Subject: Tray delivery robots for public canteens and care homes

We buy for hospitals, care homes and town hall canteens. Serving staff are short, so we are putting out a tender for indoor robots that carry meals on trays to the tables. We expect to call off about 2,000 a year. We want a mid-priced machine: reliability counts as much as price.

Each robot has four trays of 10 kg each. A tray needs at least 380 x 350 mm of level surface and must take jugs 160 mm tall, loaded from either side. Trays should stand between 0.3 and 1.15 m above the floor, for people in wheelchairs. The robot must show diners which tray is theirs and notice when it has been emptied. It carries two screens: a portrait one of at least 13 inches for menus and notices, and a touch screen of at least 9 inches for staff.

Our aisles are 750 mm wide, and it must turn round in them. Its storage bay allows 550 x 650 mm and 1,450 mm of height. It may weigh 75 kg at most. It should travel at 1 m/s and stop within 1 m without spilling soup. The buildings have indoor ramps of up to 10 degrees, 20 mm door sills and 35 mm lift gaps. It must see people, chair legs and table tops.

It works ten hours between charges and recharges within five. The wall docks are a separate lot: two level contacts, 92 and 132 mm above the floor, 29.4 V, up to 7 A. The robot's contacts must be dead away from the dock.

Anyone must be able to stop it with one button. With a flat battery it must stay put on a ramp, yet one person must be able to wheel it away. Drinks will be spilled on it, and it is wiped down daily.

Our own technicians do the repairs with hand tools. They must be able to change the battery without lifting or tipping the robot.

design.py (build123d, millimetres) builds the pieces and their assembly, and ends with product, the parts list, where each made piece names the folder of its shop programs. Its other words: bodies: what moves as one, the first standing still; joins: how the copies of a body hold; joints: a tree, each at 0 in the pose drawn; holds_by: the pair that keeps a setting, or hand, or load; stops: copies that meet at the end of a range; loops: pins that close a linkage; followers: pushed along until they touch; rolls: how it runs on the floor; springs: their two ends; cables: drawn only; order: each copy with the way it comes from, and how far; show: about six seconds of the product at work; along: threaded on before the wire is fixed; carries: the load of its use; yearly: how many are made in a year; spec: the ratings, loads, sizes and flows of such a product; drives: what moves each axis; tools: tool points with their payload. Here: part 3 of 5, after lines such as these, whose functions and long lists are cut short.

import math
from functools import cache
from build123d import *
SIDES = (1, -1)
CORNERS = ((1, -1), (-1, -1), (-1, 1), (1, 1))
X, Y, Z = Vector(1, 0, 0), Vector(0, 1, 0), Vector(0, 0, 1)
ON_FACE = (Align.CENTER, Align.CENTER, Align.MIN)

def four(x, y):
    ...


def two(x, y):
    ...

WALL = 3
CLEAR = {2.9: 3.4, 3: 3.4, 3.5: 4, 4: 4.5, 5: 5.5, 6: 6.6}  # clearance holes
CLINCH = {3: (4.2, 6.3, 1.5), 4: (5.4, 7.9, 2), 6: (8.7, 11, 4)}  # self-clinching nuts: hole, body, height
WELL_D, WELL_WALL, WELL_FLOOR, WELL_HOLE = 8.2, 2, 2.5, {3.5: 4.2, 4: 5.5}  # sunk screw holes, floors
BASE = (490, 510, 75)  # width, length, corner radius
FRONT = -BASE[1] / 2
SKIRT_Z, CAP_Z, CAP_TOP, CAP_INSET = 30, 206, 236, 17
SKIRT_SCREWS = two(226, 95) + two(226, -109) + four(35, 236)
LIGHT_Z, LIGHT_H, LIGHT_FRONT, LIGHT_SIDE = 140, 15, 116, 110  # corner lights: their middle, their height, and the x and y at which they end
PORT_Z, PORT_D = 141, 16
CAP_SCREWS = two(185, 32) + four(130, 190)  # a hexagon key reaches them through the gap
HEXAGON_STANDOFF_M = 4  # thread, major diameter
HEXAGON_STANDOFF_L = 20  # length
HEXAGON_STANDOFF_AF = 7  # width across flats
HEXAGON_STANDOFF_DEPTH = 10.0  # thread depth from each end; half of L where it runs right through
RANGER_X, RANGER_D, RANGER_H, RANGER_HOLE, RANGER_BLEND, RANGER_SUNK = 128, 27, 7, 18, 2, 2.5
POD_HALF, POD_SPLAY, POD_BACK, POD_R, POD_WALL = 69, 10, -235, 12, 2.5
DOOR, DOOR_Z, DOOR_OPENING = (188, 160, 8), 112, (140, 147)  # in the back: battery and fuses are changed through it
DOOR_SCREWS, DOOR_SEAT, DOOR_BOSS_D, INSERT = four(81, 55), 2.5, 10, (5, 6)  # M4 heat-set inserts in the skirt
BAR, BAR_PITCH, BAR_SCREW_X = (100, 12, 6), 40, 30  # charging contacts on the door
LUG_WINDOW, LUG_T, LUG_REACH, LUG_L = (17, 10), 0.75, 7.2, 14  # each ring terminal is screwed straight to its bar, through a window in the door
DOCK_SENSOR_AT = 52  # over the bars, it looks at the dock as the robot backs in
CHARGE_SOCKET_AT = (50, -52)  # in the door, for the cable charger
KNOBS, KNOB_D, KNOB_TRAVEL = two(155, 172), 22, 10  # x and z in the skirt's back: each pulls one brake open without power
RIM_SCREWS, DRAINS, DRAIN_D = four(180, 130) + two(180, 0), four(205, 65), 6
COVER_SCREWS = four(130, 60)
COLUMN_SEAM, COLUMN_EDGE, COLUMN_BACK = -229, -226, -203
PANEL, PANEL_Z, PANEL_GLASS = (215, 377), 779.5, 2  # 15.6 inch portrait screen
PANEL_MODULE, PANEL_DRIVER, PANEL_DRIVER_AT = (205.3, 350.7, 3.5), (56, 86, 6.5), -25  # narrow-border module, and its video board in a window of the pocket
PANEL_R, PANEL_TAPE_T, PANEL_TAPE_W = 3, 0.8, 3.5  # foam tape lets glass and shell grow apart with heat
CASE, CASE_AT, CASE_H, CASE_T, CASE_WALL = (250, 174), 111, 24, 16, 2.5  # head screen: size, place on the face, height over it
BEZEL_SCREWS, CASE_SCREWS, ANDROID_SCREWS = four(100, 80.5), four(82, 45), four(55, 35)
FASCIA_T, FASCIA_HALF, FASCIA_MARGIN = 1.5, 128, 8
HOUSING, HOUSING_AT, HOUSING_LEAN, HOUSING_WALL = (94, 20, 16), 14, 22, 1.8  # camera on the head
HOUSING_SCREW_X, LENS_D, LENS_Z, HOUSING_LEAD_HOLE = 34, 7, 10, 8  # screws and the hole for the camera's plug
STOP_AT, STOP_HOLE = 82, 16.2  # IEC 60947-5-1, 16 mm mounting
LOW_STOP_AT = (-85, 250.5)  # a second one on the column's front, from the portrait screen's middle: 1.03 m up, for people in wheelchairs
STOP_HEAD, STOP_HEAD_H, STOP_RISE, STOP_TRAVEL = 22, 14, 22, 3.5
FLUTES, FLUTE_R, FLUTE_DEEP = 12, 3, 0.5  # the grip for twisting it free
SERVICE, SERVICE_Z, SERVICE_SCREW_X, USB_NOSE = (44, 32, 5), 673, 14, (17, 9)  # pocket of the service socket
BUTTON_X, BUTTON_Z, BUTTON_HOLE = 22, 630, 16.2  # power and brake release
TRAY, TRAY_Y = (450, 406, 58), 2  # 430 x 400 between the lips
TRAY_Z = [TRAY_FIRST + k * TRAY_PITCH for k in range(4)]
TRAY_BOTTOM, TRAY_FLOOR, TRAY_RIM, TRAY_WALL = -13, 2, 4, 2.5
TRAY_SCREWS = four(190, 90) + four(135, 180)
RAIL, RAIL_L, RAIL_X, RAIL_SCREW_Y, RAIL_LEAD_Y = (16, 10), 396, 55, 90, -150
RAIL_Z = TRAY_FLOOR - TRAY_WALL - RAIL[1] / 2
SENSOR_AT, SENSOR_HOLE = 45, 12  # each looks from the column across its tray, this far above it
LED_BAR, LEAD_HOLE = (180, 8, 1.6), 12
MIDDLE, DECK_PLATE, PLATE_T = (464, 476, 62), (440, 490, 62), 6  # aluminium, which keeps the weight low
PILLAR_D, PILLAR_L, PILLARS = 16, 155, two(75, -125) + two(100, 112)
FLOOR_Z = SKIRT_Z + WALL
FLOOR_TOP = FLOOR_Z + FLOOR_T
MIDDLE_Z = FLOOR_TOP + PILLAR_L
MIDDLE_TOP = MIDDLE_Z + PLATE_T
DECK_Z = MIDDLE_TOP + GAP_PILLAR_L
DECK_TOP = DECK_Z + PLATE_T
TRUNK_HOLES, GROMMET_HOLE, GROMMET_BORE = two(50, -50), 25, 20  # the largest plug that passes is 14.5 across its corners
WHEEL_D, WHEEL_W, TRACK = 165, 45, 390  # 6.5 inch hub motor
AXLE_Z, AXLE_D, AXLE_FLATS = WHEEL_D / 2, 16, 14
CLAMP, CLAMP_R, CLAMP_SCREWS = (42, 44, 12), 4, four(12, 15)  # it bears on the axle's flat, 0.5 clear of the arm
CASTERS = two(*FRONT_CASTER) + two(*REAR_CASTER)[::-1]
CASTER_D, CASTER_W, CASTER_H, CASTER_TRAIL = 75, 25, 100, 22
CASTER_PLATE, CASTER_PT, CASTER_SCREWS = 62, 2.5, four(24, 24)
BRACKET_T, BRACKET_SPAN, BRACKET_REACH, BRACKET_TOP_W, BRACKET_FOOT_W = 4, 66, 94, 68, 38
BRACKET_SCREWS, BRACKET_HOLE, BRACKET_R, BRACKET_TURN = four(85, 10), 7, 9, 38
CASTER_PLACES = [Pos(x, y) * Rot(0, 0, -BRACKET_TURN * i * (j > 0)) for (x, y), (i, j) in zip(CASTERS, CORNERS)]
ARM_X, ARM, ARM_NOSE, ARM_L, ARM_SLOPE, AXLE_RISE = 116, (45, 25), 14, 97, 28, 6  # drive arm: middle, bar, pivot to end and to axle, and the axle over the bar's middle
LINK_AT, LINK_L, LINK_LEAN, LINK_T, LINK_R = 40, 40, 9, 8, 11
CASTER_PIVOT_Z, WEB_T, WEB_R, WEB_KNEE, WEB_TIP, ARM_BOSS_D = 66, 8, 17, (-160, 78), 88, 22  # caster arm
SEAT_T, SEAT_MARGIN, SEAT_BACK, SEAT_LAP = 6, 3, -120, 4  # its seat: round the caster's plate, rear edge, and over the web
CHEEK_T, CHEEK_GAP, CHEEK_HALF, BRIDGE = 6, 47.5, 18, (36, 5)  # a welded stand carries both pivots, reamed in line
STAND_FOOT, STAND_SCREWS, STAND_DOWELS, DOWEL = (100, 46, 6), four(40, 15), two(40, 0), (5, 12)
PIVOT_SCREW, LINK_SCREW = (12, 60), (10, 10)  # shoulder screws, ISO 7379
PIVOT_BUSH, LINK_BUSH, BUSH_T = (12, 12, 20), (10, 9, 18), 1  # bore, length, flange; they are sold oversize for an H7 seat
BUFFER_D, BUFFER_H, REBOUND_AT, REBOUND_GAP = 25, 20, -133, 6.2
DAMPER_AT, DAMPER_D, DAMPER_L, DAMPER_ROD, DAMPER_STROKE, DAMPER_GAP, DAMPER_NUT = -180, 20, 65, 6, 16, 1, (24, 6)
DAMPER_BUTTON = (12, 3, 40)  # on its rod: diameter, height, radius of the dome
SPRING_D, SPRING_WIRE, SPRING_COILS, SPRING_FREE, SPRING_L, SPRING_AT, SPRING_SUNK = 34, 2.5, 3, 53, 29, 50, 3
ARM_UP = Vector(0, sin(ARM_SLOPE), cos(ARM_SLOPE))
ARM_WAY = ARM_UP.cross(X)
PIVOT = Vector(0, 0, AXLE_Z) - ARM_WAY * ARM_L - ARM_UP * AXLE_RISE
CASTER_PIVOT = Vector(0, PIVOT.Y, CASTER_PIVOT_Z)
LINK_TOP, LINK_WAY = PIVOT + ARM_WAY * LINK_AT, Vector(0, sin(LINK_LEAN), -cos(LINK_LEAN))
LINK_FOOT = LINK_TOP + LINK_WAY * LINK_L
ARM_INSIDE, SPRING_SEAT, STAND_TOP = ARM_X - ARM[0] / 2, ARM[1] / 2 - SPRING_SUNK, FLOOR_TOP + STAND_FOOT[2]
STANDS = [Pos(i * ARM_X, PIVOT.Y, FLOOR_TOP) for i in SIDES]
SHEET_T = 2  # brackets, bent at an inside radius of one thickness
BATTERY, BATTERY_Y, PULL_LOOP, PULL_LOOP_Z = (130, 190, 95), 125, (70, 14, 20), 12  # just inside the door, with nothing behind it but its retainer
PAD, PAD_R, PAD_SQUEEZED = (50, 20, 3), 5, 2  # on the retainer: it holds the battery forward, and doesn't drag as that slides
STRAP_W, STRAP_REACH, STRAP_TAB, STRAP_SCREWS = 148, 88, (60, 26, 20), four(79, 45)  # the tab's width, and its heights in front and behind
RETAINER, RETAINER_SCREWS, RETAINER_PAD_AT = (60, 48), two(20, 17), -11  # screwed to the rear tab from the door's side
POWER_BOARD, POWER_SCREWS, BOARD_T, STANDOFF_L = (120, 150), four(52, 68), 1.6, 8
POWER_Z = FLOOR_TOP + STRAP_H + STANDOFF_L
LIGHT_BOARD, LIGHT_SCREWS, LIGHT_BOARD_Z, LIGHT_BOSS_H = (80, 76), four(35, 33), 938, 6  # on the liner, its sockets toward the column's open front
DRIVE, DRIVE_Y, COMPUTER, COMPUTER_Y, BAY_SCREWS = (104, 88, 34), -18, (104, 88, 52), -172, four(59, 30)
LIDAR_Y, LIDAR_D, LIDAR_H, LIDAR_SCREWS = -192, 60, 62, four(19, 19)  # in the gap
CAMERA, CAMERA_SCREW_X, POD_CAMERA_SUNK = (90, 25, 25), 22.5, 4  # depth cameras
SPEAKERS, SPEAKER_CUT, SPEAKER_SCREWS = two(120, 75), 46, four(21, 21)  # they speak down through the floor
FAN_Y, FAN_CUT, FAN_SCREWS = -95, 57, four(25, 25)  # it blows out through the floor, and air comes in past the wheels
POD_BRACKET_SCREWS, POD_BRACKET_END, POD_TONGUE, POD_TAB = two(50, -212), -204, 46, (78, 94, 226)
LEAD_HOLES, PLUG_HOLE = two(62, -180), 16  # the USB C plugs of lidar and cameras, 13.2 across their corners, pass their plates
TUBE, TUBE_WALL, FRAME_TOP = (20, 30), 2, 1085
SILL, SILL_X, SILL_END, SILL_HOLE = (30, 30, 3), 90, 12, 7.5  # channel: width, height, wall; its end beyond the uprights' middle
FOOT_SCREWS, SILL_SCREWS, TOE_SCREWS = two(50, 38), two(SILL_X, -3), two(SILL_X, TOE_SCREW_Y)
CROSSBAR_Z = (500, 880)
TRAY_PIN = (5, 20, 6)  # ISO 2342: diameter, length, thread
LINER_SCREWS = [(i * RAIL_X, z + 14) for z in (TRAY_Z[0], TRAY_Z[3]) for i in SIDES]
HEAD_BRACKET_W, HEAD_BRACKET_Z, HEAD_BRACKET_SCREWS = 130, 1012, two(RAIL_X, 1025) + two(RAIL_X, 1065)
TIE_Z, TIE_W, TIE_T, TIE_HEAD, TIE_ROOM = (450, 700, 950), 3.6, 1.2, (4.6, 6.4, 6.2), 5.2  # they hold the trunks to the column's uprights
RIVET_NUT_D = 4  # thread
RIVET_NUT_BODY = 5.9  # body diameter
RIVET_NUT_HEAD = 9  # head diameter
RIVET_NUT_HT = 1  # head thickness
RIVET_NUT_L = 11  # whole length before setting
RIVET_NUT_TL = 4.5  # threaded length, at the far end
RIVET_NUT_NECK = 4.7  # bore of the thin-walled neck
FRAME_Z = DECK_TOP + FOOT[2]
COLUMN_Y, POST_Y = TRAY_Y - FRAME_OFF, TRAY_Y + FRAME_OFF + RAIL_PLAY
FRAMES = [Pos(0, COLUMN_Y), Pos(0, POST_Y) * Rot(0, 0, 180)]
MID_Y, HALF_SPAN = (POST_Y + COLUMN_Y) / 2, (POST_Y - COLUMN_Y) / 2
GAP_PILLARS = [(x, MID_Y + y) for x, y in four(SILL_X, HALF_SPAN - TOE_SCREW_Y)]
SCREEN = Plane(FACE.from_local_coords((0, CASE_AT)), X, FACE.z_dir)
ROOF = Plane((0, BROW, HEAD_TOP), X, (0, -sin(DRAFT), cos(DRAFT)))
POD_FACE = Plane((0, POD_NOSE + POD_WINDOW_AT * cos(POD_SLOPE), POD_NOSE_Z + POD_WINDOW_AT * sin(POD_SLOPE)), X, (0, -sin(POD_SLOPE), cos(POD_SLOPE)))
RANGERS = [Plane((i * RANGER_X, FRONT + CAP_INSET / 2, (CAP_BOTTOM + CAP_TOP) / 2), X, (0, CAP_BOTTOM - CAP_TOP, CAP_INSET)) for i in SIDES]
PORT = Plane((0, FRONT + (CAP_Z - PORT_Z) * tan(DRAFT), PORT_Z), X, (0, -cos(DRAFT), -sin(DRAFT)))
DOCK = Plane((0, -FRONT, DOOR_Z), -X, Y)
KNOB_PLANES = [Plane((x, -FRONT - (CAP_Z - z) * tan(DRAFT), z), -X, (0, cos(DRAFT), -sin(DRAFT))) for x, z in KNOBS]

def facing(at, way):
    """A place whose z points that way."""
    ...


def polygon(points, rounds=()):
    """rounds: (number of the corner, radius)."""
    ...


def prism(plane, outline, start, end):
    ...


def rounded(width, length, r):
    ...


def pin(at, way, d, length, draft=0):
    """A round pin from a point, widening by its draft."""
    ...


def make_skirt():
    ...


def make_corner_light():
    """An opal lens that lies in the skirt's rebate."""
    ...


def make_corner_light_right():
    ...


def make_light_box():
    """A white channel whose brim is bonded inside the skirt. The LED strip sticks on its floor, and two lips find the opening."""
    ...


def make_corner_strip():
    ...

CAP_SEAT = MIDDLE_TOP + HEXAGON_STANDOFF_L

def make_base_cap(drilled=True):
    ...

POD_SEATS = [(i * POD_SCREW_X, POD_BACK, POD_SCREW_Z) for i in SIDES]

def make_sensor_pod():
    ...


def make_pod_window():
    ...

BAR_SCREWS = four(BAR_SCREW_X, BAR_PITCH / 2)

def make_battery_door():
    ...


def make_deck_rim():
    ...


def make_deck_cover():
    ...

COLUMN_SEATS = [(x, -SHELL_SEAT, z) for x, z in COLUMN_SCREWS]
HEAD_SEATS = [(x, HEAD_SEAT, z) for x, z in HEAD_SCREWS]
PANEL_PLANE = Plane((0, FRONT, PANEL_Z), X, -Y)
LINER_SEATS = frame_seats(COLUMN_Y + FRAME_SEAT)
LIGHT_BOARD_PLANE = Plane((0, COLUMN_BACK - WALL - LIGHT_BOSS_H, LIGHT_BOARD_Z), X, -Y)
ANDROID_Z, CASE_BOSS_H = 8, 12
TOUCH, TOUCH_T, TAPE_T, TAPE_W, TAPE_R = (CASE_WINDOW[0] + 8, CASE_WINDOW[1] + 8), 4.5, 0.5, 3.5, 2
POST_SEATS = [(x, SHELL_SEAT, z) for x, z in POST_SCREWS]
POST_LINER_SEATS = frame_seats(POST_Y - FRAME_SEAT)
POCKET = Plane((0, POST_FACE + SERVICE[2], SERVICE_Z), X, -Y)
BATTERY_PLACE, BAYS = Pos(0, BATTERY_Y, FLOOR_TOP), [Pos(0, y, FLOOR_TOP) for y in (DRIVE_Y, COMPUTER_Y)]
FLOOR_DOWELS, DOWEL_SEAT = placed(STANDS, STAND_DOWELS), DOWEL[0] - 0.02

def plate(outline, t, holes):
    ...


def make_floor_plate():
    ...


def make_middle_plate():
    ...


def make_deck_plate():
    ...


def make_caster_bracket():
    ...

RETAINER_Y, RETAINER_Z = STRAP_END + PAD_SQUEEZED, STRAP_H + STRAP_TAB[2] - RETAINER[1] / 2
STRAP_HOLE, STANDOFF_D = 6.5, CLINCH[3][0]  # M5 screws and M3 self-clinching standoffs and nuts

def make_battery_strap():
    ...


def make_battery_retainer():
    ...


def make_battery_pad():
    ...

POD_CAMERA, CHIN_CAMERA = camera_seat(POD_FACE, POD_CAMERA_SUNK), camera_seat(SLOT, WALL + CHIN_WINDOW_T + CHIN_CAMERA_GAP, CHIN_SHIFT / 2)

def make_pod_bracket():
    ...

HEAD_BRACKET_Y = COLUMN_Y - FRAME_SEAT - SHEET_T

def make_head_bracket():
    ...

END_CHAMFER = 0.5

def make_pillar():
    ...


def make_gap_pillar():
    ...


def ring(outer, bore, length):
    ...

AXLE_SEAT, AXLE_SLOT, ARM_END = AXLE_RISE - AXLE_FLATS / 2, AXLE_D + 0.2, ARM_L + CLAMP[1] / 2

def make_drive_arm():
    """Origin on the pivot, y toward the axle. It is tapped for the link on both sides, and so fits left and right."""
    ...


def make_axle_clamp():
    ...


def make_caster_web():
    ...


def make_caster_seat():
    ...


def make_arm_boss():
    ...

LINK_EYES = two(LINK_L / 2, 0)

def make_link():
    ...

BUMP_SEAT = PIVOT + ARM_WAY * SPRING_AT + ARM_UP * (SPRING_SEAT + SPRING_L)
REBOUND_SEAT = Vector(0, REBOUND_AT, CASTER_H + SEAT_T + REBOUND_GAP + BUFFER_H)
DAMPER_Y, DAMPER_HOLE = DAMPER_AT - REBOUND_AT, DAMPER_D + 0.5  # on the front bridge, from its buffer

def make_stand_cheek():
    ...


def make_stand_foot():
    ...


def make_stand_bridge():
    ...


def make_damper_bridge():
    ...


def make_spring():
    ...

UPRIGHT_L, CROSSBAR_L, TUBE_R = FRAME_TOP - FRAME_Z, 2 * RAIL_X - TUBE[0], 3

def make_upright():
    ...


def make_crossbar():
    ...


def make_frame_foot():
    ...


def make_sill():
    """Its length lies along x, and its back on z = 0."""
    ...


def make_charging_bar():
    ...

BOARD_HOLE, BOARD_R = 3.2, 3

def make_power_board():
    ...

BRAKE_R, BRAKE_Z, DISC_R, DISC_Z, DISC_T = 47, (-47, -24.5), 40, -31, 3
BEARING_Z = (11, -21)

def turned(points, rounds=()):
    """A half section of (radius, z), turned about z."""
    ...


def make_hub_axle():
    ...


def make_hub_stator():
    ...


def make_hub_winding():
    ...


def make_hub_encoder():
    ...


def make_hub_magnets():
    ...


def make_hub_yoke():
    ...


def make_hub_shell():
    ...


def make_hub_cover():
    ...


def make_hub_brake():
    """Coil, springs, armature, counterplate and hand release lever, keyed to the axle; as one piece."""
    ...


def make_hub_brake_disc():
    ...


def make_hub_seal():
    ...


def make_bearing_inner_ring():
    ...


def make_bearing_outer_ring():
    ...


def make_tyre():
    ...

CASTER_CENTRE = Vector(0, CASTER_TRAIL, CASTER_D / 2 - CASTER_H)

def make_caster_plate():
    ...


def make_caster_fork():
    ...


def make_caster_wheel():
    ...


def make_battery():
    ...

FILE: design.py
# Each kind of lead has a plug of its own, which fits no socket of another kind: its name, nose, grip and grams
PLUGS = {
    "Supply plug": ("crimp plug XT60, 30 A", (13.5, 6.2, 8), (15.6, 8, 9), 3.5),
    "Motor plug": ("D-sub plug 13W3 with hood and jack screws, three 40 A contacts and ten for signals", (38.4, 7.9, 6), (53, 15, 34), 40),
    "Control plug": ("crimp plug JST XH, 5 poles", (13.3, 4.1, 5), (14.8, 5.7, 2.5), 0.5),
    "CAN plug": ("crimp plug JST PH, 5 poles", (10.6, 3.4, 4.5), (11.8, 4.5, 2.4), 0.3),
    "Computer plug": ("crimp plug JST VH with latch, 2 poles, 10 A", (7.9, 6.5, 7), (7.9, 10.5, 6), 1),
    "Monitor plug": ("crimp plug JST XH, 9 poles", (23.3, 4.1, 5), (24.8, 5.7, 2.5), 0.9),
    "USB plug": ("moulded plug USB A", (12, 4.5, 9), (15, 7.5, 20), 4),
    "USB C plug": ("moulded plug USB C", (8.3, 2.5, 6.5), (11.5, 6, 16), 2),
    "Camera plug": ("crimp plug JST SH, 4 poles", (5, 2.4, 3), (5, 2.8, 2), 0.1),
    "Ethernet plug": ("crimp plug RJ45", (11.7, 6.6, 13), (11.7, 8, 9), 2),
    "Ranger plug": ("crimp plug JST PH, 4 poles", (8.6, 3.4, 4.5), (9.8, 4.5, 2.4), 0.3),
    "Speaker plug": ("crimp plug JST PH, 2 poles", (4.6, 3.4, 4.5), (5.8, 4.5, 2.4), 0.2),
    "Head plug": ("crimp plug JST XH, 4 poles", (10.8, 4.1, 5), (12.3, 5.7, 2.5), 0.4),
    "Video plug": ("crimp plug JST PHD, 20 poles", (20.6, 4.2, 5), (21.9, 5, 2.5), 1),
}
UNIT_FLANGE, PLUG_KEY, SOCKET_WALL = 4, 1.2, 1.5


def plug_nose(kind, tight=0):
    width, depth, length = PLUGS[kind][1]
    x, y = (width + tight) / 2, (depth + tight) / 2
    return prism(Plane.XY, polygon([(x, -y), (x, y - PLUG_KEY), (x - PLUG_KEY, y), (-x, y), (-x, -y)]), -length, 0)


def make_plug(kind):
    with BuildPart() as plug:
        add(plug_nose(kind, 0.05))
        chamfer(plug.edges().group_by(Axis.Z)[0], 0.4)
        Box(*[v + 0.2 for v in PLUGS[kind][2][:2]], PLUGS[kind][2][2], align=ON_FACE)
    return plug.part


def on_top(size, sockets):
    return {name: (kind, Pos(x, y, size[2]) * Rot(0, 0, 90 * (kind == "Motor plug"))) for name, (kind, x, y) in sockets.items()}


def underneath(sockets):
    return {name: (kind, Pos(x, y, -PLUGS[kind][1][2] - SOCKET_WALL) * Rot(0, 180, 0)) for name, (kind, x, y) in sockets.items()}


DRIVE_SOCKETS = on_top(DRIVE, {"drive supply": ("Supply plug", -2, 32), "control": ("Control plug", -16, 16), "drive CAN": ("CAN plug", 18, -34), "left motor": ("Motor plug", 38, -14), "right motor": ("Motor plug", -38, -14)})
COMPUTER_SOCKETS = on_top(COMPUTER, {
    "computer supply": ("Computer plug", -30, 35), "monitor": ("Monitor plug", -6, 35), "computer CAN": ("CAN plug", 18, 35), "lidar": ("USB plug", 0, -20), "pod": ("USB plug", -14, -36), "port": ("USB plug", 14, -36),
    "left ranger": ("Ranger plug", 45, 12), "right ranger": ("Ranger plug", -45, 12), "left speaker": ("Speaker plug", 44, 30), "right speaker": ("Speaker plug", -44, 30),
    "ethernet": ("Ethernet plug", 32, -12), "service": ("USB plug", -32, -12)})
ANDROID_SOCKETS = underneath({"head ethernet": ("Ethernet plug", 35, -21), "head": ("Head plug", 12, -21), "chin": ("USB plug", -9, -21), "video": ("Video plug", -33, -21), "head camera": ("Camera plug", 0, -4)})
AERIAL_SOCKETS = two(30, -4)
RANGER_L, PORT_L, BUTTON_L, SENSOR_L, DOCK_SENSOR_L, CHARGE_SOCKET_L, SLEEVE_L = 13, 22, 24, 10, 12, 12, 36  # barrels behind their panels
BACK_SOCKET, RANGER_SOCKET, PORT_SOCKET = (Pos(0, 0, -length) * Rot(0, 180, 0) for length in (0, RANGER_L, PORT_L))
SERVICE_SOCKET = Plane((0, -6, -17.5), X, -Y).location


def cased_unit(size, sockets, fins):
    """A finned case on a flange, with sockets in its top."""
    with BuildPart() as unit:
        add(plate(rounded(2 * BAY_SCREWS[0][0] + 12, size[1], 4), UNIT_FLANGE, [(BAY_SCREWS, CLEAR[4])]))
        Box(*size, align=ON_FACE)
        with Locations((0, fins, size[2])):
            with GridLocations(6, 0, 9, 1):
                Box(3, 24, 12, mode=Mode.SUBTRACT)
        add([place * plug_nose(kind) for kind, place in sockets.values()], mode=Mode.SUBTRACT)
    return unit.part


def make_servo_drive():
    return cased_unit(DRIVE, DRIVE_SOCKETS, -10)


def make_computer():
    return cased_unit(COMPUTER, COMPUTER_SOCKETS, 10)

def make_lidar():
    r = LIDAR_D / 2
    with BuildPart() as lidar:
        add(turned([(0, 0), (r, 0), (r, 35), (r - 3, 37), (r - 5, LIDAR_H - 2), (r - 7, LIDAR_H), (0, LIDAR_H)]))
        add([pin(p, Z, 3, 6) for p in LIDAR_SCREWS] + [BACK_SOCKET * plug_nose("USB C plug")], mode=Mode.SUBTRACT)
    return lidar.part


def make_depth_camera():
    with BuildPart() as camera:
        with BuildSketch():
            RectangleRounded(*CAMERA[:2], 10)
        extrude(amount=CAMERA[2])
        with Locations(*[(x, 0, CAMERA[2]) for x in (-28, -8, 12, 28)]):
            Hole(4, 0.5)
        add([pin(p, Z, 3, 6) for p in two(CAMERA_SCREW_X, 0)] + [BACK_SOCKET * plug_nose("USB C plug")], mode=Mode.SUBTRACT)
    return camera.part


def barrel(head, head_h, d, length, face=0, blend=0, sunk=0.5):
    """A panel sensor or button: its head on z = 0, its barrel below, its face sunk a little."""
    dish = [(face / 2, head_h), (face / 2, head_h - sunk), (0, head_h - sunk)] if face else [(0, head_h)]
    root = [(head / 2 + blend + 0.2, 0), (head / 2 + blend + 0.2, 0.2), (head / 2, 0.2)] if blend else [(head / 2, 0)]
    return turned([(0, -length), (d / 2, -length), (d / 2, 0), *root, (head / 2, head_h - 0.5), (head / 2 - 0.5, head_h), *dish], [(5, blend)] if blend else [])


def make_ranger():
    with BuildPart() as ranger:
        add(barrel(RANGER_D, RANGER_H, RANGER_HOLE, RANGER_L, RANGER_D - 3, RANGER_BLEND, RANGER_SUNK))
        add(RANGER_SOCKET * plug_nose("Ranger plug"), mode=Mode.SUBTRACT)
    return ranger.part


def make_dock_sensor():
    return barrel(18, 1, 16, DOCK_SENSOR_L, 12)


def make_port_camera():
    with BuildPart() as camera:
        add(barrel(PORT_D + 2, 1, PORT_D, PORT_L, 10))
        add(PORT_SOCKET * plug_nose("Camera plug"), mode=Mode.SUBTRACT)
    return camera.part


def make_charge_socket():
    with BuildPart() as socket:  # GX16
        add(barrel(19, 5, 16, CHARGE_SOCKET_L, 12.5, sunk=9))
        add([pin((x, y, -4), Z, 2, 7) for x, y in two(3, 0)])
    return socket.part


KNOB_STEM, KNOB_H, SLEEVE_H = 8, 12, 2


def make_release_sleeve():
    return barrel(20, SLEEVE_H, 16, SLEEVE_L, KNOB_STEM + 0.1, sunk=SLEEVE_L - SLEEVE_H)


def make_release_knob():
    r, low, top = KNOB_STEM / 2, 2 * SLEEVE_H - SLEEVE_L, SLEEVE_H + KNOB_H
    return turned([(0, low), (r, low), (r, top - 8), (KNOB_D / 2, top - 5), (KNOB_D / 2, top), (0, top)], [(4, 2)])


def make_damper_body():
    """Origin where the rod comes out."""
    r, bore = DAMPER_D / 2, DAMPER_ROD / 2 + 0.05
    return turned([(bore, 0), (r, 0), (r, DAMPER_L), (0, DAMPER_L), (0, 3 * DAMPER_STROKE), (bore, 3 * DAMPER_STROKE)])


def make_damper_rod():
    """Rod and button as one piece."""
    r, (d, height, dome) = DAMPER_ROD / 2, DAMPER_BUTTON
    tip = -DAMPER_STROKE - height
    with BuildPart() as rod:
        add(turned([(0, tip), (d / 2, tip), (d / 2, -DAMPER_STROKE), (r, -DAMPER_STROKE), (r, 2 * DAMPER_STROKE), (0, 2 * DAMPER_STROKE)]))
        with Locations((0, 0, tip + dome)):
            Sphere(dome, mode=Mode.INTERSECT)
    return rod.part


def make_push_button():
    return barrel(18, 1.5, 16, BUTTON_L, 12)


def make_tray_sensor():
    return barrel(16, 1, SENSOR_HOLE - 0.2, SENSOR_L, 8)


def make_head_camera():
    return turned([(0, -7), (LENS_D / 2 - 0.05, -7), (LENS_D / 2 - 0.05, 0), (2, 0), (2, -0.4), (0, -0.4)])


def make_panel_nut(d, flats=0, height=3):
    with BuildPart() as nut:
        with BuildSketch():
            RegularPolygon(flats / 2 or d / 2 + 1.6, 6, major_radius=False)
            Circle(d / 2, mode=Mode.SUBTRACT)
        extrude(amount=height)
    return nut.part


STOP_COLLAR_H, STOP_STEM, STOP_DEEP = 3.5, 13, 28


def make_stop_body():
    return turned([(0, -STOP_DEEP), (7.5, -STOP_DEEP), (7.5, -12), (8, -12), (8, 0), (STOP_HEAD / 2, 0), (STOP_HEAD / 2, STOP_COLLAR_H), (STOP_STEM / 2 + 0.1, STOP_COLLAR_H), (STOP_STEM / 2 + 0.1, -9), (0, -9)])


def make_stop_head():
    neck = STOP_RISE - STOP_HEAD_H
    with BuildPart() as head:
        add(turned([(0, STOP_TRAVEL - 9), (STOP_STEM / 2, STOP_TRAVEL - 9), (STOP_STEM / 2, neck), (STOP_HEAD / 2, neck), (STOP_HEAD / 2, STOP_RISE), (0, STOP_RISE)], [(4, 1.5)]))
        with PolarLocations(STOP_HEAD / 2 + FLUTE_R - FLUTE_DEEP, FLUTES):
            Cylinder(FLUTE_R, STOP_RISE, align=ON_FACE, mode=Mode.SUBTRACT)
    return head.part


PANEL_BACK = -PANEL_GLASS - PANEL_MODULE[2] - PANEL_DRIVER[2]


def make_portrait_screen():
    with BuildPart() as screen:
        add(prism(Plane.XY, rounded(*PANEL, PANEL_R), -PANEL_GLASS, 0))
        add(prism(Plane.XY, rounded(*PANEL_MODULE[:2], 1), -PANEL_GLASS - PANEL_MODULE[2], -PANEL_GLASS))
        with Locations((0, PANEL_DRIVER_AT, PANEL_BACK)):
            Box(*PANEL_DRIVER, align=ON_FACE)
    return screen.part


def make_touch_screen():
    return plate(rounded(*TOUCH, TAPE_R), TOUCH_T, [])


def tape_frame(size, r, width, t):
    with BuildPart() as tape:
        with BuildSketch():
            RectangleRounded(*size, r)
            RectangleRounded(*[v - 2 * width for v in size], r, mode=Mode.SUBTRACT)
        extrude(amount=t)
    return tape.part


def make_screen_tape():
    return tape_frame(TOUCH, TAPE_R, TAPE_W, TAPE_T)


def make_panel_tape():
    return tape_frame(PANEL, PANEL_R, PANEL_TAPE_W, PANEL_TAPE_T)


def make_android_board():
    with BuildPart() as board:
        add(plate(rounded(120, 80, 3), BOARD_T, [(ANDROID_SCREWS, BOARD_HOLE)]))
        for at, size in (((0, 8), (34, 34, 5.5)), ((-35, 5), (24, 30, 4)), ((34, 10), (16, 22, 3))):
            with Locations(at):
                Box(*size, align=ON_FACE)
        for kind, place in ANDROID_SOCKETS.values():
            with Locations(place):
                Box(*[v + 2 * SOCKET_WALL for v in PLUGS[kind][1][:2]], PLUGS[kind][1][2] + SOCKET_WALL, align=(Align.CENTER, Align.CENTER, Align.MAX))
            add(place * plug_nose(kind), mode=Mode.SUBTRACT)
        add([pin(p, -Z, 3, 2.5) for p in AERIAL_SOCKETS])  # U.FL
    return board.part


SPEAKER_FLANGE, SPEAKER_DEEP, FAN_T = 2, 32, 15


def make_speaker():
    with BuildPart() as speaker:
        add(plate(rounded(52, 52, 5), SPEAKER_FLANGE, [(SPEAKER_SCREWS, CLEAR[3])]))
        add(turned([(0, -SPEAKER_DEEP), (20, -SPEAKER_DEEP), (20, -18), (14, -18), (SPEAKER_CUT / 2 - 0.5, 0), (0, 0)]))
        add(turned([(0, -6), (7, -10), (22, SPEAKER_FLANGE), (0, SPEAKER_FLANGE)]), mode=Mode.SUBTRACT)
    return speaker.part


def make_fan():
    with BuildPart() as fan:
        add(plate(rounded(60, 60, 4), FAN_T, [(FAN_SCREWS, 4.3), ([(0, 0)], FAN_CUT)]))
        Cylinder(14.5, FAN_T - 1, align=ON_FACE)
        for k in range(3):
            with Locations(Rot(0, 0, 120 * k) * Pos(21, 0)):
                Box(16, 2, 2, align=ON_FACE)
        for k in range(7):
            with Locations(Rot(0, 0, 360 * k / 7) * Pos(20, 0, 8.5) * Rot(35, 0, 0)):
                Box(14, 14, 1)
    return fan.part


def make_service_socket():
    with BuildPart() as socket:
        with Locations((0, 0, -8)):
            Box(36, 12, 8, align=ON_FACE)
        with Locations((0, 0, -22)):
            Box(18, 12, 14, align=ON_FACE)
        Box(USB_NOSE[0] - 0.6, USB_NOSE[1] - 0.6, WELL_FLOOR, align=ON_FACE)
        Box(12.5, 5.2, 13, mode=Mode.SUBTRACT)  # USB type A
        add(SERVICE_SOCKET * plug_nose("USB C plug"), mode=Mode.SUBTRACT)
        with Locations(*two(SERVICE_SCREW_X, 0)):
            Hole(3 / 2, 6)
    return socket.part


def make_led_bar():
    return plate(rounded(*LED_BAR[:2], 1), LED_BAR[2], [])


def make_antenna():
    return plate(rounded(50, 14, 2), 1, [])


def make_ring_terminal():
    """Its barrel is bent up square to the ring."""
    with BuildPart() as terminal:
        with BuildSketch():
            Circle(4)
            Rectangle(LUG_REACH, 4, align=(Align.MIN, Align.CENTER))
            Circle(4.3 / 2, mode=Mode.SUBTRACT)
        extrude(amount=LUG_T)
        add(pin((LUG_REACH, 0, 0), Z, 4.6, LUG_L))
    return terminal.part


# ---------------------------------------------------------------- bought: standard parts

def make_screw(kind, d, length):
    """Origin under the head, shank toward -z."""
    r = d / 2
    head, high = {"ISO4762": {5: (8.5, 5), 6: (10, 6)}, "ISO7380": {3: (5.7, 1.65), 4: (7.6, 2.2), 5: (9.5, 2.75), 6: (10.5, 3.3)}, "ISO7045": {3: (5.6, 2.4), 4: (8, 3.1)}, "TAPPING": {2.9: (5.5, 2.4), 3.5: (6.6, 2.9)}}[kind][d]
    tip = [(0.1 * d, -length), (r, 0.8 * d - length)] if kind == "TAPPING" else [(0.39 * d, -length), (r, 0.12 * d - length)]
    side, crown = {"ISO4762": (0.9, 0.9), "ISO7380": (0.25, 0.55)}.get(kind, (0.55, 0.65))
    with BuildPart() as screw:
        add(turned([(0, -length), *tip, (r, 0), (head / 2, 0), (head / 2, side * high), (crown * head / 2, high), (0, high)]))
        with BuildSketch(Plane.XY.offset(high)):
            if kind in ("ISO4762", "ISO7380"):
                RegularPolygon((0.41 if kind == "ISO4762" else 0.32) * d, 6, major_radius=False)
            else:
                Rectangle(d, 0.22 * d)
                Rectangle(0.22 * d, d)
        extrude(amount=-0.55 * high, mode=Mode.SUBTRACT)
    return screw.part


def make_standoff():
    return ring(STANDOFF_D, 3, STANDOFF_L)


def make_hexagon_standoff_standoff():
    up = (Align.CENTER, Align.CENTER, Align.MIN)
    with BuildPart() as standoff:
        Cylinder(0.59 * HEXAGON_STANDOFF_AF, HEXAGON_STANDOFF_L, align=up)
        chamfer(standoff.edges().filter_by(GeomType.CIRCLE), 0.08 * HEXAGON_STANDOFF_AF)  # turned ends, which cut the hexagon's corners
        with BuildSketch():
            RegularPolygon(HEXAGON_STANDOFF_AF / 2, 6, major_radius=False, rotation=30)
        extrude(amount=HEXAGON_STANDOFF_L, mode=Mode.INTERSECT)
        with Locations((0, 0, 0), (0, 0, HEXAGON_STANDOFF_L - HEXAGON_STANDOFF_DEPTH)):
            Cylinder(HEXAGON_STANDOFF_M / 2, HEXAGON_STANDOFF_DEPTH, align=up, mode=Mode.SUBTRACT)  # threads, at their major diameter
    return standoff.part


def make_clinch_nut(d):
    shank, body, high = CLINCH[d]
    return turned([(d / 2, -0.9), (shank / 2, -0.9), (shank / 2, 0), (body / 2, 0), (body / 2, high), (d / 2, high)])


def make_lock_nut(d):
    """ISO 7040."""
    flats, hexagon, high = {6: (10, 4.9, 7), 10: (16, 8.4, 11.4)}[d]
    with BuildPart() as nut:
        with BuildSketch():
            RegularPolygon(flats / 2, 6, major_radius=False)
        extrude(amount=high)
        r = flats / 2
        add(turned([(d / 2, 0), (r, 0), (1.16 * r, 0.1 * d), (1.16 * r, hexagon - 0.1 * d), (0.94 * r, hexagon), (0.8 * r, high), (d / 2, high)]), mode=Mode.INTERSECT)
    return nut.part


PIVOT_WASHER, WAVE_WASHER = (20, 10.5, 2), (9, 4.3, 0.5)  # ISO 7089 M10, DIN 137 M4
# ISO 7379, by the shoulder: thread, its pitch and length; neck and its length; head and its height; grams
SHOULDER_SCREWS = {10: (8, 1.25, 13, 6.3, 2.8, 16, 7, 20.4), 12: (10, 1.5, 16, 7.9, 3, 18, 8, 75.7)}


def make_shoulder_screw(d, length):
    """Origin where the shoulder seats, thread toward -z."""
    thread, pitch, reach, neck, neck_l, head, high, grams = SHOULDER_SCREWS[d]
    r, top = d / 2 - 0.015, length + high  # f9
    with BuildPart() as screw:
        add(turned([(0, -reach), (thread / 2 - pitch / 2, -reach), (thread / 2, pitch / 2 - reach), (thread / 2, -neck_l), (neck / 2, -neck_l), (neck / 2, 0), (r - 0.3, 0), (r, 0.3), (r, length),
                    (head / 2, length), (head / 2, top - 0.5), (head / 2 - 0.5, top), (0, top)]))
        with BuildSketch(Plane.XY.offset(top)):
            RegularPolygon(d / 4, 6, major_radius=False)
        extrude(amount=-0.6 * high, mode=Mode.SUBTRACT)
    return screw.part


def make_tray_pin():
    """A slotted headless screw; origin where its thread runs out into the shank."""
    d, length, thread = TRAY_PIN
    with BuildPart() as screw:
        with Locations((0, 0, -thread)):
            Cylinder(d / 2, length, align=ON_FACE)
        chamfer(screw.edges().filter_by(GeomType.CIRCLE), END_CHAMFER)
        with Locations((0, 0, length - thread)):
            Box(d, 0.8, 3, mode=Mode.SUBTRACT)
    return screw.part


def make_dowel():
    with BuildPart() as dowel:
        Cylinder(DOWEL[0] / 2, DOWEL[1], align=ON_FACE)
        chamfer(dowel.edges().filter_by(GeomType.CIRCLE), 0.5)
    return dowel.part


BUFFER_PLATE_T, BUFFER_NUT = 1.6, (10, 6.5)


def make_buffer_plate():
    return turned([(3, 0), (BUFFER_D / 2, 0), (BUFFER_D / 2, BUFFER_PLATE_T), (BUFFER_NUT[0] / 2, BUFFER_PLATE_T), (BUFFER_NUT[0] / 2, BUFFER_NUT[1]), (3, BUFFER_NUT[1])])


def make_buffer_rubber():
    return turned([(0, BUFFER_NUT[1]), (BUFFER_NUT[0] / 2, BUFFER_NUT[1]), (BUFFER_NUT[0] / 2, BUFFER_PLATE_T), (BUFFER_D / 2, BUFFER_PLATE_T), (BUFFER_D / 2, BUFFER_H), (0, BUFFER_H)])


def make_insert():
    return turned([(2, -INSERT[1]), (INSERT[0] / 2, -INSERT[1]), (INSERT[0] / 2, 0), (2, 0)])


def make_rivet_nut_nut():
    with BuildPart() as nut:
        Cylinder(RIVET_NUT_HEAD / 2, RIVET_NUT_HT, align=(Align.CENTER, Align.CENTER, Align.MIN))
        Cylinder(RIVET_NUT_BODY / 2, RIVET_NUT_L - RIVET_NUT_HT, align=(Align.CENTER, Align.CENTER, Align.MAX))
        chamfer(nut.faces().sort_by(Axis.Z)[0].edges(), 0.4)
        with Locations((0, 0, (RIVET_NUT_HT - RIVET_NUT_L) / 2 - 0.3)):
            with PolarLocations(RIVET_NUT_BODY / 2, 24):  # straight knurl
                Box(0.3, 0.06 * RIVET_NUT_BODY, RIVET_NUT_L - RIVET_NUT_HT - 0.6, mode=Mode.SUBTRACT)
        Cylinder(RIVET_NUT_D / 2, 3 * RIVET_NUT_L, mode=Mode.SUBTRACT)
        with Locations((0, 0, RIVET_NUT_HT - RIVET_NUT_L + RIVET_NUT_TL)):  # the neck that folds
            Cylinder(RIVET_NUT_NECK / 2, RIVET_NUT_L, align=(Align.CENTER, Align.CENTER, Align.MIN), mode=Mode.SUBTRACT)
    return nut.part


def make_cable_tie():
    """Drawn round an upright and the cables on its +x side."""
    with BuildPart() as tie:
        with BuildSketch():
            with Locations((TIE_ROOM / 2, 0)):
                RectangleRounded(TUBE[0] + TIE_ROOM + 2 * TIE_T, TUBE[1] + 2 * TIE_T, TUBE_R + TIE_T)
                RectangleRounded(TUBE[0] + TIE_ROOM, TUBE[1], TUBE_R, mode=Mode.SUBTRACT)
        extrude(amount=TIE_W / 2, both=True)
        with Locations((TUBE[0] / 2 + TIE_ROOM + TIE_HEAD[0] / 2, 0)):
            Box(*TIE_HEAD)
    return tie.part


def make_flanged_bush(bore, length, flange):
    """Wrapped from lined strip; its flange lies on z = 0."""
    with BuildPart() as bush:
        add(turned([(bore / 2, BUSH_T - length), (bore / 2 + BUSH_T - 0.2, BUSH_T - length), (bore / 2 + BUSH_T, BUSH_T + 0.6 - length), (bore / 2 + BUSH_T, 0), (flange / 2, 0), (flange / 2, BUSH_T), (bore / 2, BUSH_T)], [(6, 0.9 * BUSH_T)]))
        with Locations((0, -flange / 2, 0)):
            Box(0.2, flange, 3 * length, mode=Mode.SUBTRACT)  # the joint
    return bush.part


def make_grommet():
    bore, hole = GROMMET_BORE / 2, GROMMET_HOLE / 2
    return turned([(bore, -2), (hole - 0.5, -2), (hole + 1, 0), (hole, 0), (hole, PLATE_T), (hole + 2.5, PLATE_T), (hole + 2.5, PLATE_T + 2), (bore, PLATE_T + 2)])


# ---------------------------------------------------------------- places

HUBS = [Plane((i * TRACK / 2, 0, AXLE_Z), ARM_WAY * i, X * i).location for i in SIDES]
ARMS = [Plane(PIVOT + X * i * ARM_X, X, ARM_UP).location for i in SIDES]
SEATS = [Pos(*CASTERS[0], CASTER_H), Pos(*CASTERS[1], CASTER_H + SEAT_T) * Rot(0, 180, 0)]
WEBS = [Plane.YZ.offset(i * (ARM_INSIDE + WEB_T / 2) - WEB_T / 2).location for i in SIDES]
CHEEKS = [Plane.YZ.offset(i * ARM_X + j * (CHEEK_GAP + CHEEK_T) / 2 - CHEEK_T / 2).location for i in SIDES for j in SIDES]
BRIDGES = [Plane(seat + X * i * ARM_X, X, up).location for i in SIDES for seat, up in ((BUMP_SEAT, ARM_UP), (REBOUND_SEAT, Z))]
DAMPERS = [Pos(i * ARM_X, DAMPER_AT, CASTER_H + SEAT_T + DAMPER_GAP + DAMPER_BUTTON[1] + DAMPER_STROKE) for i in SIDES]
DAMPER_NUTS = [bridge * Pos(0, DAMPER_Y, z) for bridge in BRIDGES[1::2] for z in (BRIDGE[1], -DAMPER_NUT[1])]
PIVOTS = [(i, point + X * i * ARM_X) for i in SIDES for point in (PIVOT, CASTER_PIVOT)]
PIVOT_ENDS = [(i, point + X * i * (PIVOT_SCREW[1] - CHEEK_GAP / 2 - CHEEK_T)) for i, point in PIVOTS]  # the nut locks on the shoulder, and doesn't pinch the stand
LINKS = [Plane((LINK_TOP + LINK_FOOT) / 2 + X * i * (ARM_INSIDE - (LINK_SCREW[1] + LINK_BUSH[1]) / 2), LINK_WAY, X * i).location for i in SIDES]
RETAINER_PLANE = Plane((0, BATTERY_Y + RETAINER_Y, FLOOR_TOP + RETAINER_Z), -X, Y)
POWER_PLACE = Pos(0, BATTERY_Y, POWER_Z)
BARS = [DOCK.location * Pos(0, j * BAR_PITCH / 2, DOOR[2]) for j in SIDES]
LUGS = [bar * Plane((0, 0, 0), X * j, -Z).location for j, bar in zip(SIDES, BARS)]
DOCK_SENSOR = DOCK.location * Pos(0, DOCK_SENSOR_AT, DOOR[2])
CHARGE_SOCKET = DOCK.location * Pos(*CHARGE_SOCKET_AT, DOOR[2])
KNOB_PLACES = [plane.location for plane in KNOB_PLANES]
LIDAR_PLACE, SERVICE_PLACE = Pos(0, LIDAR_Y, MIDDLE_TOP), POCKET.offset(-WELL_FLOOR).location
TRAYS = [Pos(0, TRAY_Y, z) for z in TRAY_Z[:-1]] + [Pos(0, MID_Y, TRAY_Z[-1])]
HOUSING_PLACE = ROOF.location * Pos(0, HOUSING_AT, FASCIA_T)
STOP_PLACE = ROOF.location * Pos(0, STOP_AT, FASCIA_T)
STOPS = [STOP_PLACE, PANEL_PLANE.location * Pos(*LOW_STOP_AT)]
BUTTONS = [facing((x, -FRONT, z), Y) for x, z in two(BUTTON_X, BUTTON_Z)]
SENSORS = [facing((0, COLUMN_BACK, z + SENSOR_AT), Y) for z in TRAY_Z]
ANTENNAS = [Plane((x, FRONT + WALL, z), X, Y).location for x, z in two(100, 1005)]
RAIL_ENDS = [(i * RAIL_X, z + RAIL_Z) for z in TRAY_Z for i in SIDES]
PEGS, TOP_PEGS = ([frame * facing((x, TUBE[1] / 2, z), Y) for frame in FRAMES for x, z in ends] for ends in (RAIL_ENDS[:-2], RAIL_ENDS[-2:]))
UNITS = {"Servo drive-1": (BAYS[0], DRIVE_SOCKETS), "Navigation computer-1": (BAYS[1], COMPUTER_SOCKETS), "Android board-1": (SCREEN.offset(ANDROID_Z).location, ANDROID_SOCKETS)}
SOCKETS = {name: (kind, origin * place, unit) for unit, (origin, sockets) in UNITS.items() for name, (kind, place) in sockets.items()}
SOCKETS.update({
    "at lidar": ("USB C plug", LIDAR_PLACE * BACK_SOCKET, "Lidar-1"), "at pod": ("USB C plug", POD_CAMERA.location * BACK_SOCKET, "Depth camera-1"),
    "at chin": ("USB C plug", CHIN_CAMERA.location * BACK_SOCKET, "Depth camera-2"), "at service": ("USB C plug", SERVICE_PLACE * SERVICE_SOCKET, "Service socket-1"),
    "at port": ("Camera plug", PORT.location * PORT_SOCKET, "Port camera-1"),
    "at left ranger": ("Ranger plug", RANGERS[0].location * RANGER_SOCKET, "Ranger-1"), "at right ranger": ("Ranger plug", RANGERS[1].location * RANGER_SOCKET, "Ranger-2")})
RIVET_NUTS = [frame * facing((x, side * TUBE[1] / 2, z), Y * side) for frame, side, points in ((FRAMES[0], 1, LINER_SCREWS), (FRAMES[1], 1, LINER_SCREWS), (FRAMES[0], -1, HEAD_BRACKET_SCREWS)) for x, z in points]
TIES = [Plane((i * RAIL_X, COLUMN_Y, z), X * i, Z).location for i in SIDES for z in TIE_Z]
HERE = Location()
LIGHT_BOXES = [Plane((i * (BASE[0] / 2 - BASE[2]), j * (BASE[1] / 2 - BASE[2]), LIGHT_Z), (j, -i, 0), Z).location for i, j in CORNERS]


def heads(places, points, z, way=1):
    """Screws of a pattern that bear at that z of each place; way -1: their heads lie below."""
    return [place * facing((*p, z), Z * way) for place in places for p in points]


# Each set of screws: standard, diameter, length, places. Those in tapped metal have a nylon locking patch, which isn't drawn
SCREWS = {
    "Front caster screw": ("ISO7380", 6, 18, heads(CASTER_PLACES[:2], CASTER_SCREWS, CASTER_H + SEAT_T)),
    "Caster screw": ("ISO7380", 6, 16, heads(CASTER_PLACES[2:], CASTER_SCREWS, CASTER_H + BRACKET_T)),
    "Bracket screw": ("ISO7380", 6, 12, heads(CASTER_PLACES[2:], BRACKET_SCREWS, FLOOR_TOP + BRACKET_T)),
    "Stand screw": ("ISO7380", 6, 16, heads(STANDS, STAND_SCREWS, STAND_FOOT[2])),
    "Buffer screw": ("ISO7380", 6, 10, heads(BRIDGES, [(0, 0)], BRIDGE[1])),
    "Floor screw": ("ISO7380", 6, 20, heads([HERE], PILLARS, FLOOR_Z, -1)),
    "Middle screw": ("ISO7380", 6, 16, heads([HERE], PILLARS, MIDDLE_TOP)),
    "Gap screw": ("ISO7380", 6, 16, heads([HERE], GAP_PILLARS, MIDDLE_Z, -1)),
    "Deck screw": ("ISO7380", 6, 30, heads([HERE], GAP_PILLARS, FRAME_Z + SILL[2])),
    "Clamp screw": ("ISO4762", 6, 25, heads([arm * Pos(0, ARM_L) for arm in ARMS], CLAMP_SCREWS, AXLE_SEAT + AXLE_FLATS + CLAMP[2])),
    "Foot screw": ("ISO7380", 6, 20, heads(FRAMES, FOOT_SCREWS, FRAME_Z)),
    "Sill screw": ("ISO7380", 6, 25, heads(FRAMES, SILL_SCREWS, FRAME_Z + SILL[2])),
    "Tray bolt": ("ISO4762", 5, 30, [frame * facing((x, TUBE[1] / 2 - TUBE_WALL, z), -Y) for frame, ends in zip(FRAMES, (RAIL_ENDS, RAIL_ENDS[-2:])) for x, z in ends]),
    "Strap screw": ("ISO7380", 5, 8, heads([BATTERY_PLACE], STRAP_SCREWS, SHEET_T)),
    "Retainer screw": ("ISO7380", 4, 8, heads([RETAINER_PLANE.location], RETAINER_SCREWS, SHEET_T)),
    "Bay screw": ("ISO7380", 4, 10, heads(BAYS, BAY_SCREWS, UNIT_FLANGE)),
    "Skirt screw": ("ISO7380", 4, 8, heads([HERE], SKIRT_SCREWS, SKIRT_Z, -1)),
    "Standoff screw": ("ISO7380", 4, 12, heads([HERE], CAP_SCREWS, MIDDLE_Z, -1)),
    "Cap screw": ("ISO7380", 4, 8, heads([HERE], CAP_SCREWS, CAP_SEAT + WELL_FLOOR)),
    "Cover screw": ("ISO7380", 4, 10, heads([HERE], COVER_SCREWS, DECK_TOP + WELL_FLOOR)),
    "Pod bracket screw": ("ISO7380", 4, 8, heads([HERE], POD_BRACKET_SCREWS, MIDDLE_TOP + SHEET_T)),
    "Head bracket screw": ("ISO7380", 4, 16, [facing((x, HEAD_BRACKET_Y, z), -Y) for x, z in HEAD_BRACKET_SCREWS]),

    "Liner screw": ("ISO7380", 4, 16, [facing(Vector(p) + way * WELL_FLOOR, way) for seats, way in ((LINER_SEATS, Y), (POST_LINER_SEATS, -Y)) for p in seats]),
    "Rail screw": ("ISO7380", 4, 10, heads(TRAYS, four(RAIL_X, RAIL_SCREW_Y), TRAY_BOTTOM, -1)),
    "Bar screw": ("ISO7380", 4, 8, heads([DOCK.location], BAR_SCREWS, DOOR[2] - WALL, -1)),
    "Terminal screw": ("ISO7045", 4, 6, heads(LUGS, [(0, 0)], LUG_T + WAVE_WASHER[2])),
    "Door screw": ("ISO7380", 4, 8, heads([DOCK.location], DOOR_SCREWS, DOOR_SEAT + WELL_FLOOR)),
    "Fan screw": ("ISO7380", 4, 20, heads([Pos(0, FAN_Y)], FAN_SCREWS, FLOOR_TOP + FAN_T)),
    "Board screw": ("ISO7380", 3, 8, heads([POWER_PLACE], POWER_SCREWS, BOARD_T)),
    "Speaker screw": ("ISO7380", 3, 8, heads([Pos(*p) for p in SPEAKERS], SPEAKER_SCREWS, FLOOR_TOP + SPEAKER_FLANGE)),
    "Camera screw": ("ISO7045", 3, 6, heads([POD_CAMERA.location, CHIN_CAMERA.location], two(CAMERA_SCREW_X, 0), -SHEET_T, -1)),
    "Socket screw": ("ISO7045", 3, 6, heads([POCKET.location], two(SERVICE_SCREW_X, 0), 0)),
    "Lidar screw": ("ISO7380", 3, 10, heads([Pos(0, LIDAR_Y)], LIDAR_SCREWS, MIDDLE_Z, -1)),
    "Pod screw": ("ISO7045", 3, 8, [facing(Vector(p) - Y * POD_WALL, -Y) for p in POD_SEATS]),
    "Rim screw": ("TAPPING", 3.5, 13, heads([HERE], RIM_SCREWS, DECK_TOP)),
    "Column screw": ("TAPPING", 3.5, 13, [facing(Vector(p) + Y * WELL_FLOOR, Y) for p in COLUMN_SEATS + HEAD_SEATS]),
    "Post screw": ("TAPPING", 3.5, 13, [facing(Vector(p) - Y * WELL_FLOOR, -Y) for p in POST_SEATS]),
    "Screen screw": ("TAPPING", 3.5, 13, heads([SCREEN.location], CASE_SCREWS, -WALL, -1)),
    "Housing screw": ("TAPPING", 2.9, 13, heads([HOUSING_PLACE], two(HOUSING_SCREW_X, 1.5), -FASCIA_T - WALL, -1)),
    "Bezel screw": ("TAPPING", 2.9, 9.5, heads([SCREEN.location], BEZEL_SCREWS, CASE_H - CASE_T, -1)),
    "Tray screw": ("TAPPING", 2.9, 9.5, heads(TRAYS, TRAY_SCREWS, TRAY_BOTTOM, -1)),
    "Light board screw": ("TAPPING", 2.9, 8, heads([LIGHT_BOARD_PLANE.location], LIGHT_SCREWS, BOARD_T)),
    "Android screw": ("TAPPING", 2.9, 8, heads([SCREEN.location], ANDROID_SCREWS, ANDROID_Z + BOARD_T)),
}


def at(places, piece):
    return [place * piece for place in places]


def screws(name):
    return at(SCREWS[name][3], make_screw(*SCREWS[name][:3]))


def plugs(name):
    return at([place for kind, place, unit in SOCKETS.values() if kind == name], make_plug(name))


def level(points, z):
    return [Pos(*p, z) for p in points]


if __name__ == "__main__":
    assembly = Compound(children=[
        Pos(0, 0, FLOOR_Z) * make_floor_plate(),  # Floor plate-1
        Pos(0, 0, MIDDLE_Z) * make_middle_plate(),  # Middle plate-1
        Pos(0, 0, DECK_Z) * make_deck_plate(),  # Deck plate-1
        *at(level(PILLARS, FLOOR_TOP), make_pillar()),  # Pillar
        *at(level(GAP_PILLARS, MIDDLE_TOP), make_gap_pillar()),  # Gap pillar
        *at(level(TRUNK_HOLES + LEAD_HOLES, MIDDLE_Z) + level(TRUNK_HOLES, DECK_Z), make_grommet()),  # Grommet
        *at(heads(FRAMES, FOOT_SCREWS + SILL_SCREWS, DECK_Z, -1), make_clinch_nut(6)),  # Foot nut
        *at([place * Pos(0, 0, FLOOR_TOP) for place in CASTER_PLACES[2:]], make_caster_bracket()),  # Caster bracket
        *at([place * Pos(0, 0, CASTER_H) for place in CASTER_PLACES], make_caster_plate()),  # Caster plate
        *at(heads(CASTER_PLACES, CASTER_SCREWS, CASTER_H - CASTER_PT, -1), make_lock_nut(6)),  # Caster nut
        *at(level(CASTERS, CASTER_H), make_caster_fork()),  # Caster fork
        *at([place * facing(CASTER_CENTRE, X) for place in level(CASTERS, CASTER_H)], make_caster_wheel()),  # Caster wheel
        *at(level(FLOOR_DOWELS, STAND_TOP - DOWEL[1]), make_dowel()),  # Stand dowel
        *at(STANDS, make_stand_foot()),  # Stand foot
        *at(CHEEKS, make_stand_cheek()),  # Stand cheek
        *at(BRIDGES[::2], make_stand_bridge()),  # Stand bridge
        *at(BRIDGES[1::2], make_damper_bridge()),  # Damper bridge
        *at(DAMPERS, make_damper_body()),  # Damper body
        *at(DAMPERS, make_damper_rod()),  # Damper rod
        *at(DAMPER_NUTS, make_panel_nut(DAMPER_D, *DAMPER_NUT)),  # Damper nut
        *at(heads(BRIDGES, [(0, 0)], 0, -1), make_buffer_plate()),  # Buffer plate
        *at(heads(BRIDGES, [(0, 0)], 0, -1), make_buffer_rubber()),  # Buffer rubber
        *at([arm * Pos(0, SPRING_AT, SPRING_SEAT) for arm in ARMS], make_spring()),  # Suspension spring
        *at(ARMS, make_drive_arm()),  # Drive arm
        *at([arm * Pos(0, ARM_L, AXLE_SEAT + AXLE_FLATS) for arm in ARMS], make_axle_clamp()),  # Axle clamp
        *at(WEBS, make_caster_web()),  # Caster web
        *at(SEATS, make_caster_seat()),  # Caster seat
        *at([facing(CASTER_PIVOT + X * i * ARM_INSIDE, X * i) for i in SIDES], make_arm_boss()),  # Arm boss
        *at([facing(point + X * j * ARM[0] / 2, X * j) for i, point in PIVOTS for j in SIDES], make_flanged_bush(*PIVOT_BUSH)),  # Pivot bush
        *at([facing(end, -X * i) for i, end in PIVOT_ENDS], make_shoulder_screw(*PIVOT_SCREW)),  # Pivot screw
        *at([facing(end, X * i) for i, end in PIVOT_ENDS], ring(*PIVOT_WASHER)),  # Pivot washer
        *at([facing(end + X * i * PIVOT_WASHER[2], X * i) for i, end in PIVOT_ENDS], make_lock_nut(10)),  # Pivot nut
        *at(LINKS, make_link()),  # Link
        *at(heads(LINKS, LINK_EYES, LINK_T), make_flanged_bush(*LINK_BUSH)),  # Link bush
        *at([facing(point + X * i * ARM_INSIDE, -X * i) for i in SIDES for point in (LINK_TOP, LINK_FOOT)], make_shoulder_screw(*LINK_SCREW)),  # Link screw
        *at(HUBS, make_hub_axle()),  # Hub axle
        *at(HUBS, make_hub_stator()),  # Hub stator
        *at(HUBS, make_hub_winding()),  # Hub winding
        *at(HUBS, make_hub_encoder()),  # Hub encoder
        *at(HUBS, make_hub_magnets()),  # Hub rotor magnets
        *at(HUBS, make_hub_yoke()),  # Hub rotor yoke
        *at(HUBS, make_hub_shell()),  # Hub shell
        *at(HUBS, make_hub_cover()),  # Hub cover
        *at(HUBS, make_hub_brake()),  # Hub brake
        *at([hub * Pos(0, 0, DISC_Z) for hub in HUBS], make_hub_brake_disc()),  # Hub brake disc
        *at([hub * Pos(0, 0, -25) for hub in HUBS], make_hub_seal()),  # Hub seal
        *at([hub * Pos(0, 0, z) for hub in HUBS for z in BEARING_Z], make_bearing_inner_ring()),  # Hub bearing inner ring
        *at([hub * Pos(0, 0, z) for hub in HUBS for z in BEARING_Z], make_bearing_outer_ring()),  # Hub bearing outer ring
        *at(HUBS, make_tyre()),  # Tyre
        BATTERY_PLACE * make_battery(),  # Battery-1
        BATTERY_PLACE * make_battery_strap(),  # Battery strap-1
        RETAINER_PLANE.location * make_battery_retainer(),  # Battery retainer-1
        RETAINER_PLANE.location * Pos(0, RETAINER_PAD_AT, -PAD[2]) * make_battery_pad(),  # Battery pad-1
        *at(heads([RETAINER_PLANE.location], RETAINER_SCREWS, -SHEET_T, -1), make_clinch_nut(4)),  # Retainer nut
        *at(heads([POWER_PLACE], POWER_SCREWS, -STANDOFF_L), make_standoff()),  # Standoff
        POWER_PLACE * make_power_board(),  # Power board-1
        BAYS[0] * make_servo_drive(),  # Servo drive-1
        BAYS[1] * make_computer(),  # Navigation computer-1
        *plugs("Supply plug"),  # Supply plug
        *plugs("Motor plug"),  # Motor plug
        *plugs("Control plug"),  # Control plug
        *plugs("CAN plug"),  # CAN plug
        *plugs("Computer plug"),  # Computer plug
        *plugs("Monitor plug"),  # Monitor plug
        *plugs("USB plug"),  # USB plug
        *plugs("USB C plug"),  # USB C plug
        *plugs("Camera plug"),  # Camera plug
        *plugs("Ethernet plug"),  # Ethernet plug
        *plugs("Ranger plug"),  # Ranger plug
        *plugs("Speaker plug"),  # Speaker plug
        *plugs("Head plug"),  # Head plug
        *plugs("Video plug"),  # Video plug
        LIDAR_PLACE * make_lidar(),  # Lidar-1
        *at(heads([HERE], SPEAKERS, FLOOR_TOP + SPEAKER_FLANGE, -1), make_speaker()),  # Speaker
        Pos(0, FAN_Y, FLOOR_TOP) * make_fan(),  # Fan-1
        make_pod_bracket(),  # Pod bracket-1
        *at([facing(Vector(p) + Y * SHEET_T, Y) for p in POD_SEATS], make_clinch_nut(3)),  # Clinch nut
        *at([POD_CAMERA.location, CHIN_CAMERA.location], make_depth_camera()),  # Depth camera
        make_skirt(),  # Skirt-1
        *at([Rot(0, 0, a) for a in (0, 180)], make_corner_light()),  # Corner light
        *at([Rot(0, 0, a) for a in (0, 180)], make_corner_light_right()),  # Mirrored corner light
        *at(LIGHT_BOXES, make_light_box()),  # Light box
        *at(LIGHT_BOXES, make_corner_strip()),  # Corner LED strip
        *at(KNOB_PLACES, make_release_sleeve()),  # Release sleeve
        *at(KNOB_PLACES, make_release_knob()),  # Release knob
        *at(heads([DOCK.location], DOOR_SCREWS, DOOR_SEAT), make_insert()),  # Door insert
        DOCK.location * make_battery_door(),  # Battery door-1
        *at(BARS, make_charging_bar()),  # Charging bar
        *at(LUGS, make_ring_terminal()),  # Ring terminal
        *at([lug * Pos(0, 0, LUG_T) for lug in LUGS], ring(*WAVE_WASHER)),  # Terminal washer
        DOCK_SENSOR * make_dock_sensor(),  # Dock sensor-1
        CHARGE_SOCKET * make_charge_socket(),  # Charge socket-1
        PORT.location * make_port_camera(),  # Port camera-1
        *at(level(CAP_SCREWS, MIDDLE_TOP), make_hexagon_standoff_standoff()),  # Cap standoff
        make_base_cap(),  # Base cap-1
        *at([plane.location for plane in RANGERS], make_ranger()),  # Ranger
        *at([plane.offset(-WALL - 3).location for plane in RANGERS], make_panel_nut(RANGER_HOLE)),  # Ranger nut
        make_sensor_pod(),  # Sensor pod-1
        POD_FACE.location * make_pod_window(),  # Pod window-1
        make_deck_rim(),  # Deck rim-1
        make_deck_cover(),  # Deck cover-1
        *at([frame * Pos(0, 0, DECK_TOP) for frame in FRAMES], make_frame_foot()),  # Frame foot
        *at([frame * Pos(i * RAIL_X, 0, FRAME_Z) for frame in FRAMES for i in SIDES], make_upright()),  # Upright
        *at([frame * Plane((-CROSSBAR_L / 2, 0, z), Y, X).location for frame in FRAMES for z in CROSSBAR_Z], make_crossbar()),  # Crossbar
        *at([Plane((x, y, FRAME_Z), Y, Z).location for x, y in two(SILL_X, MID_Y)], make_sill()),  # Sill
        *at(RIVET_NUTS, make_rivet_nut_nut()),  # Rivet nut
        *at(TIES, make_cable_tie()),  # Cable tie
        make_head_bracket(),  # Head bracket-1
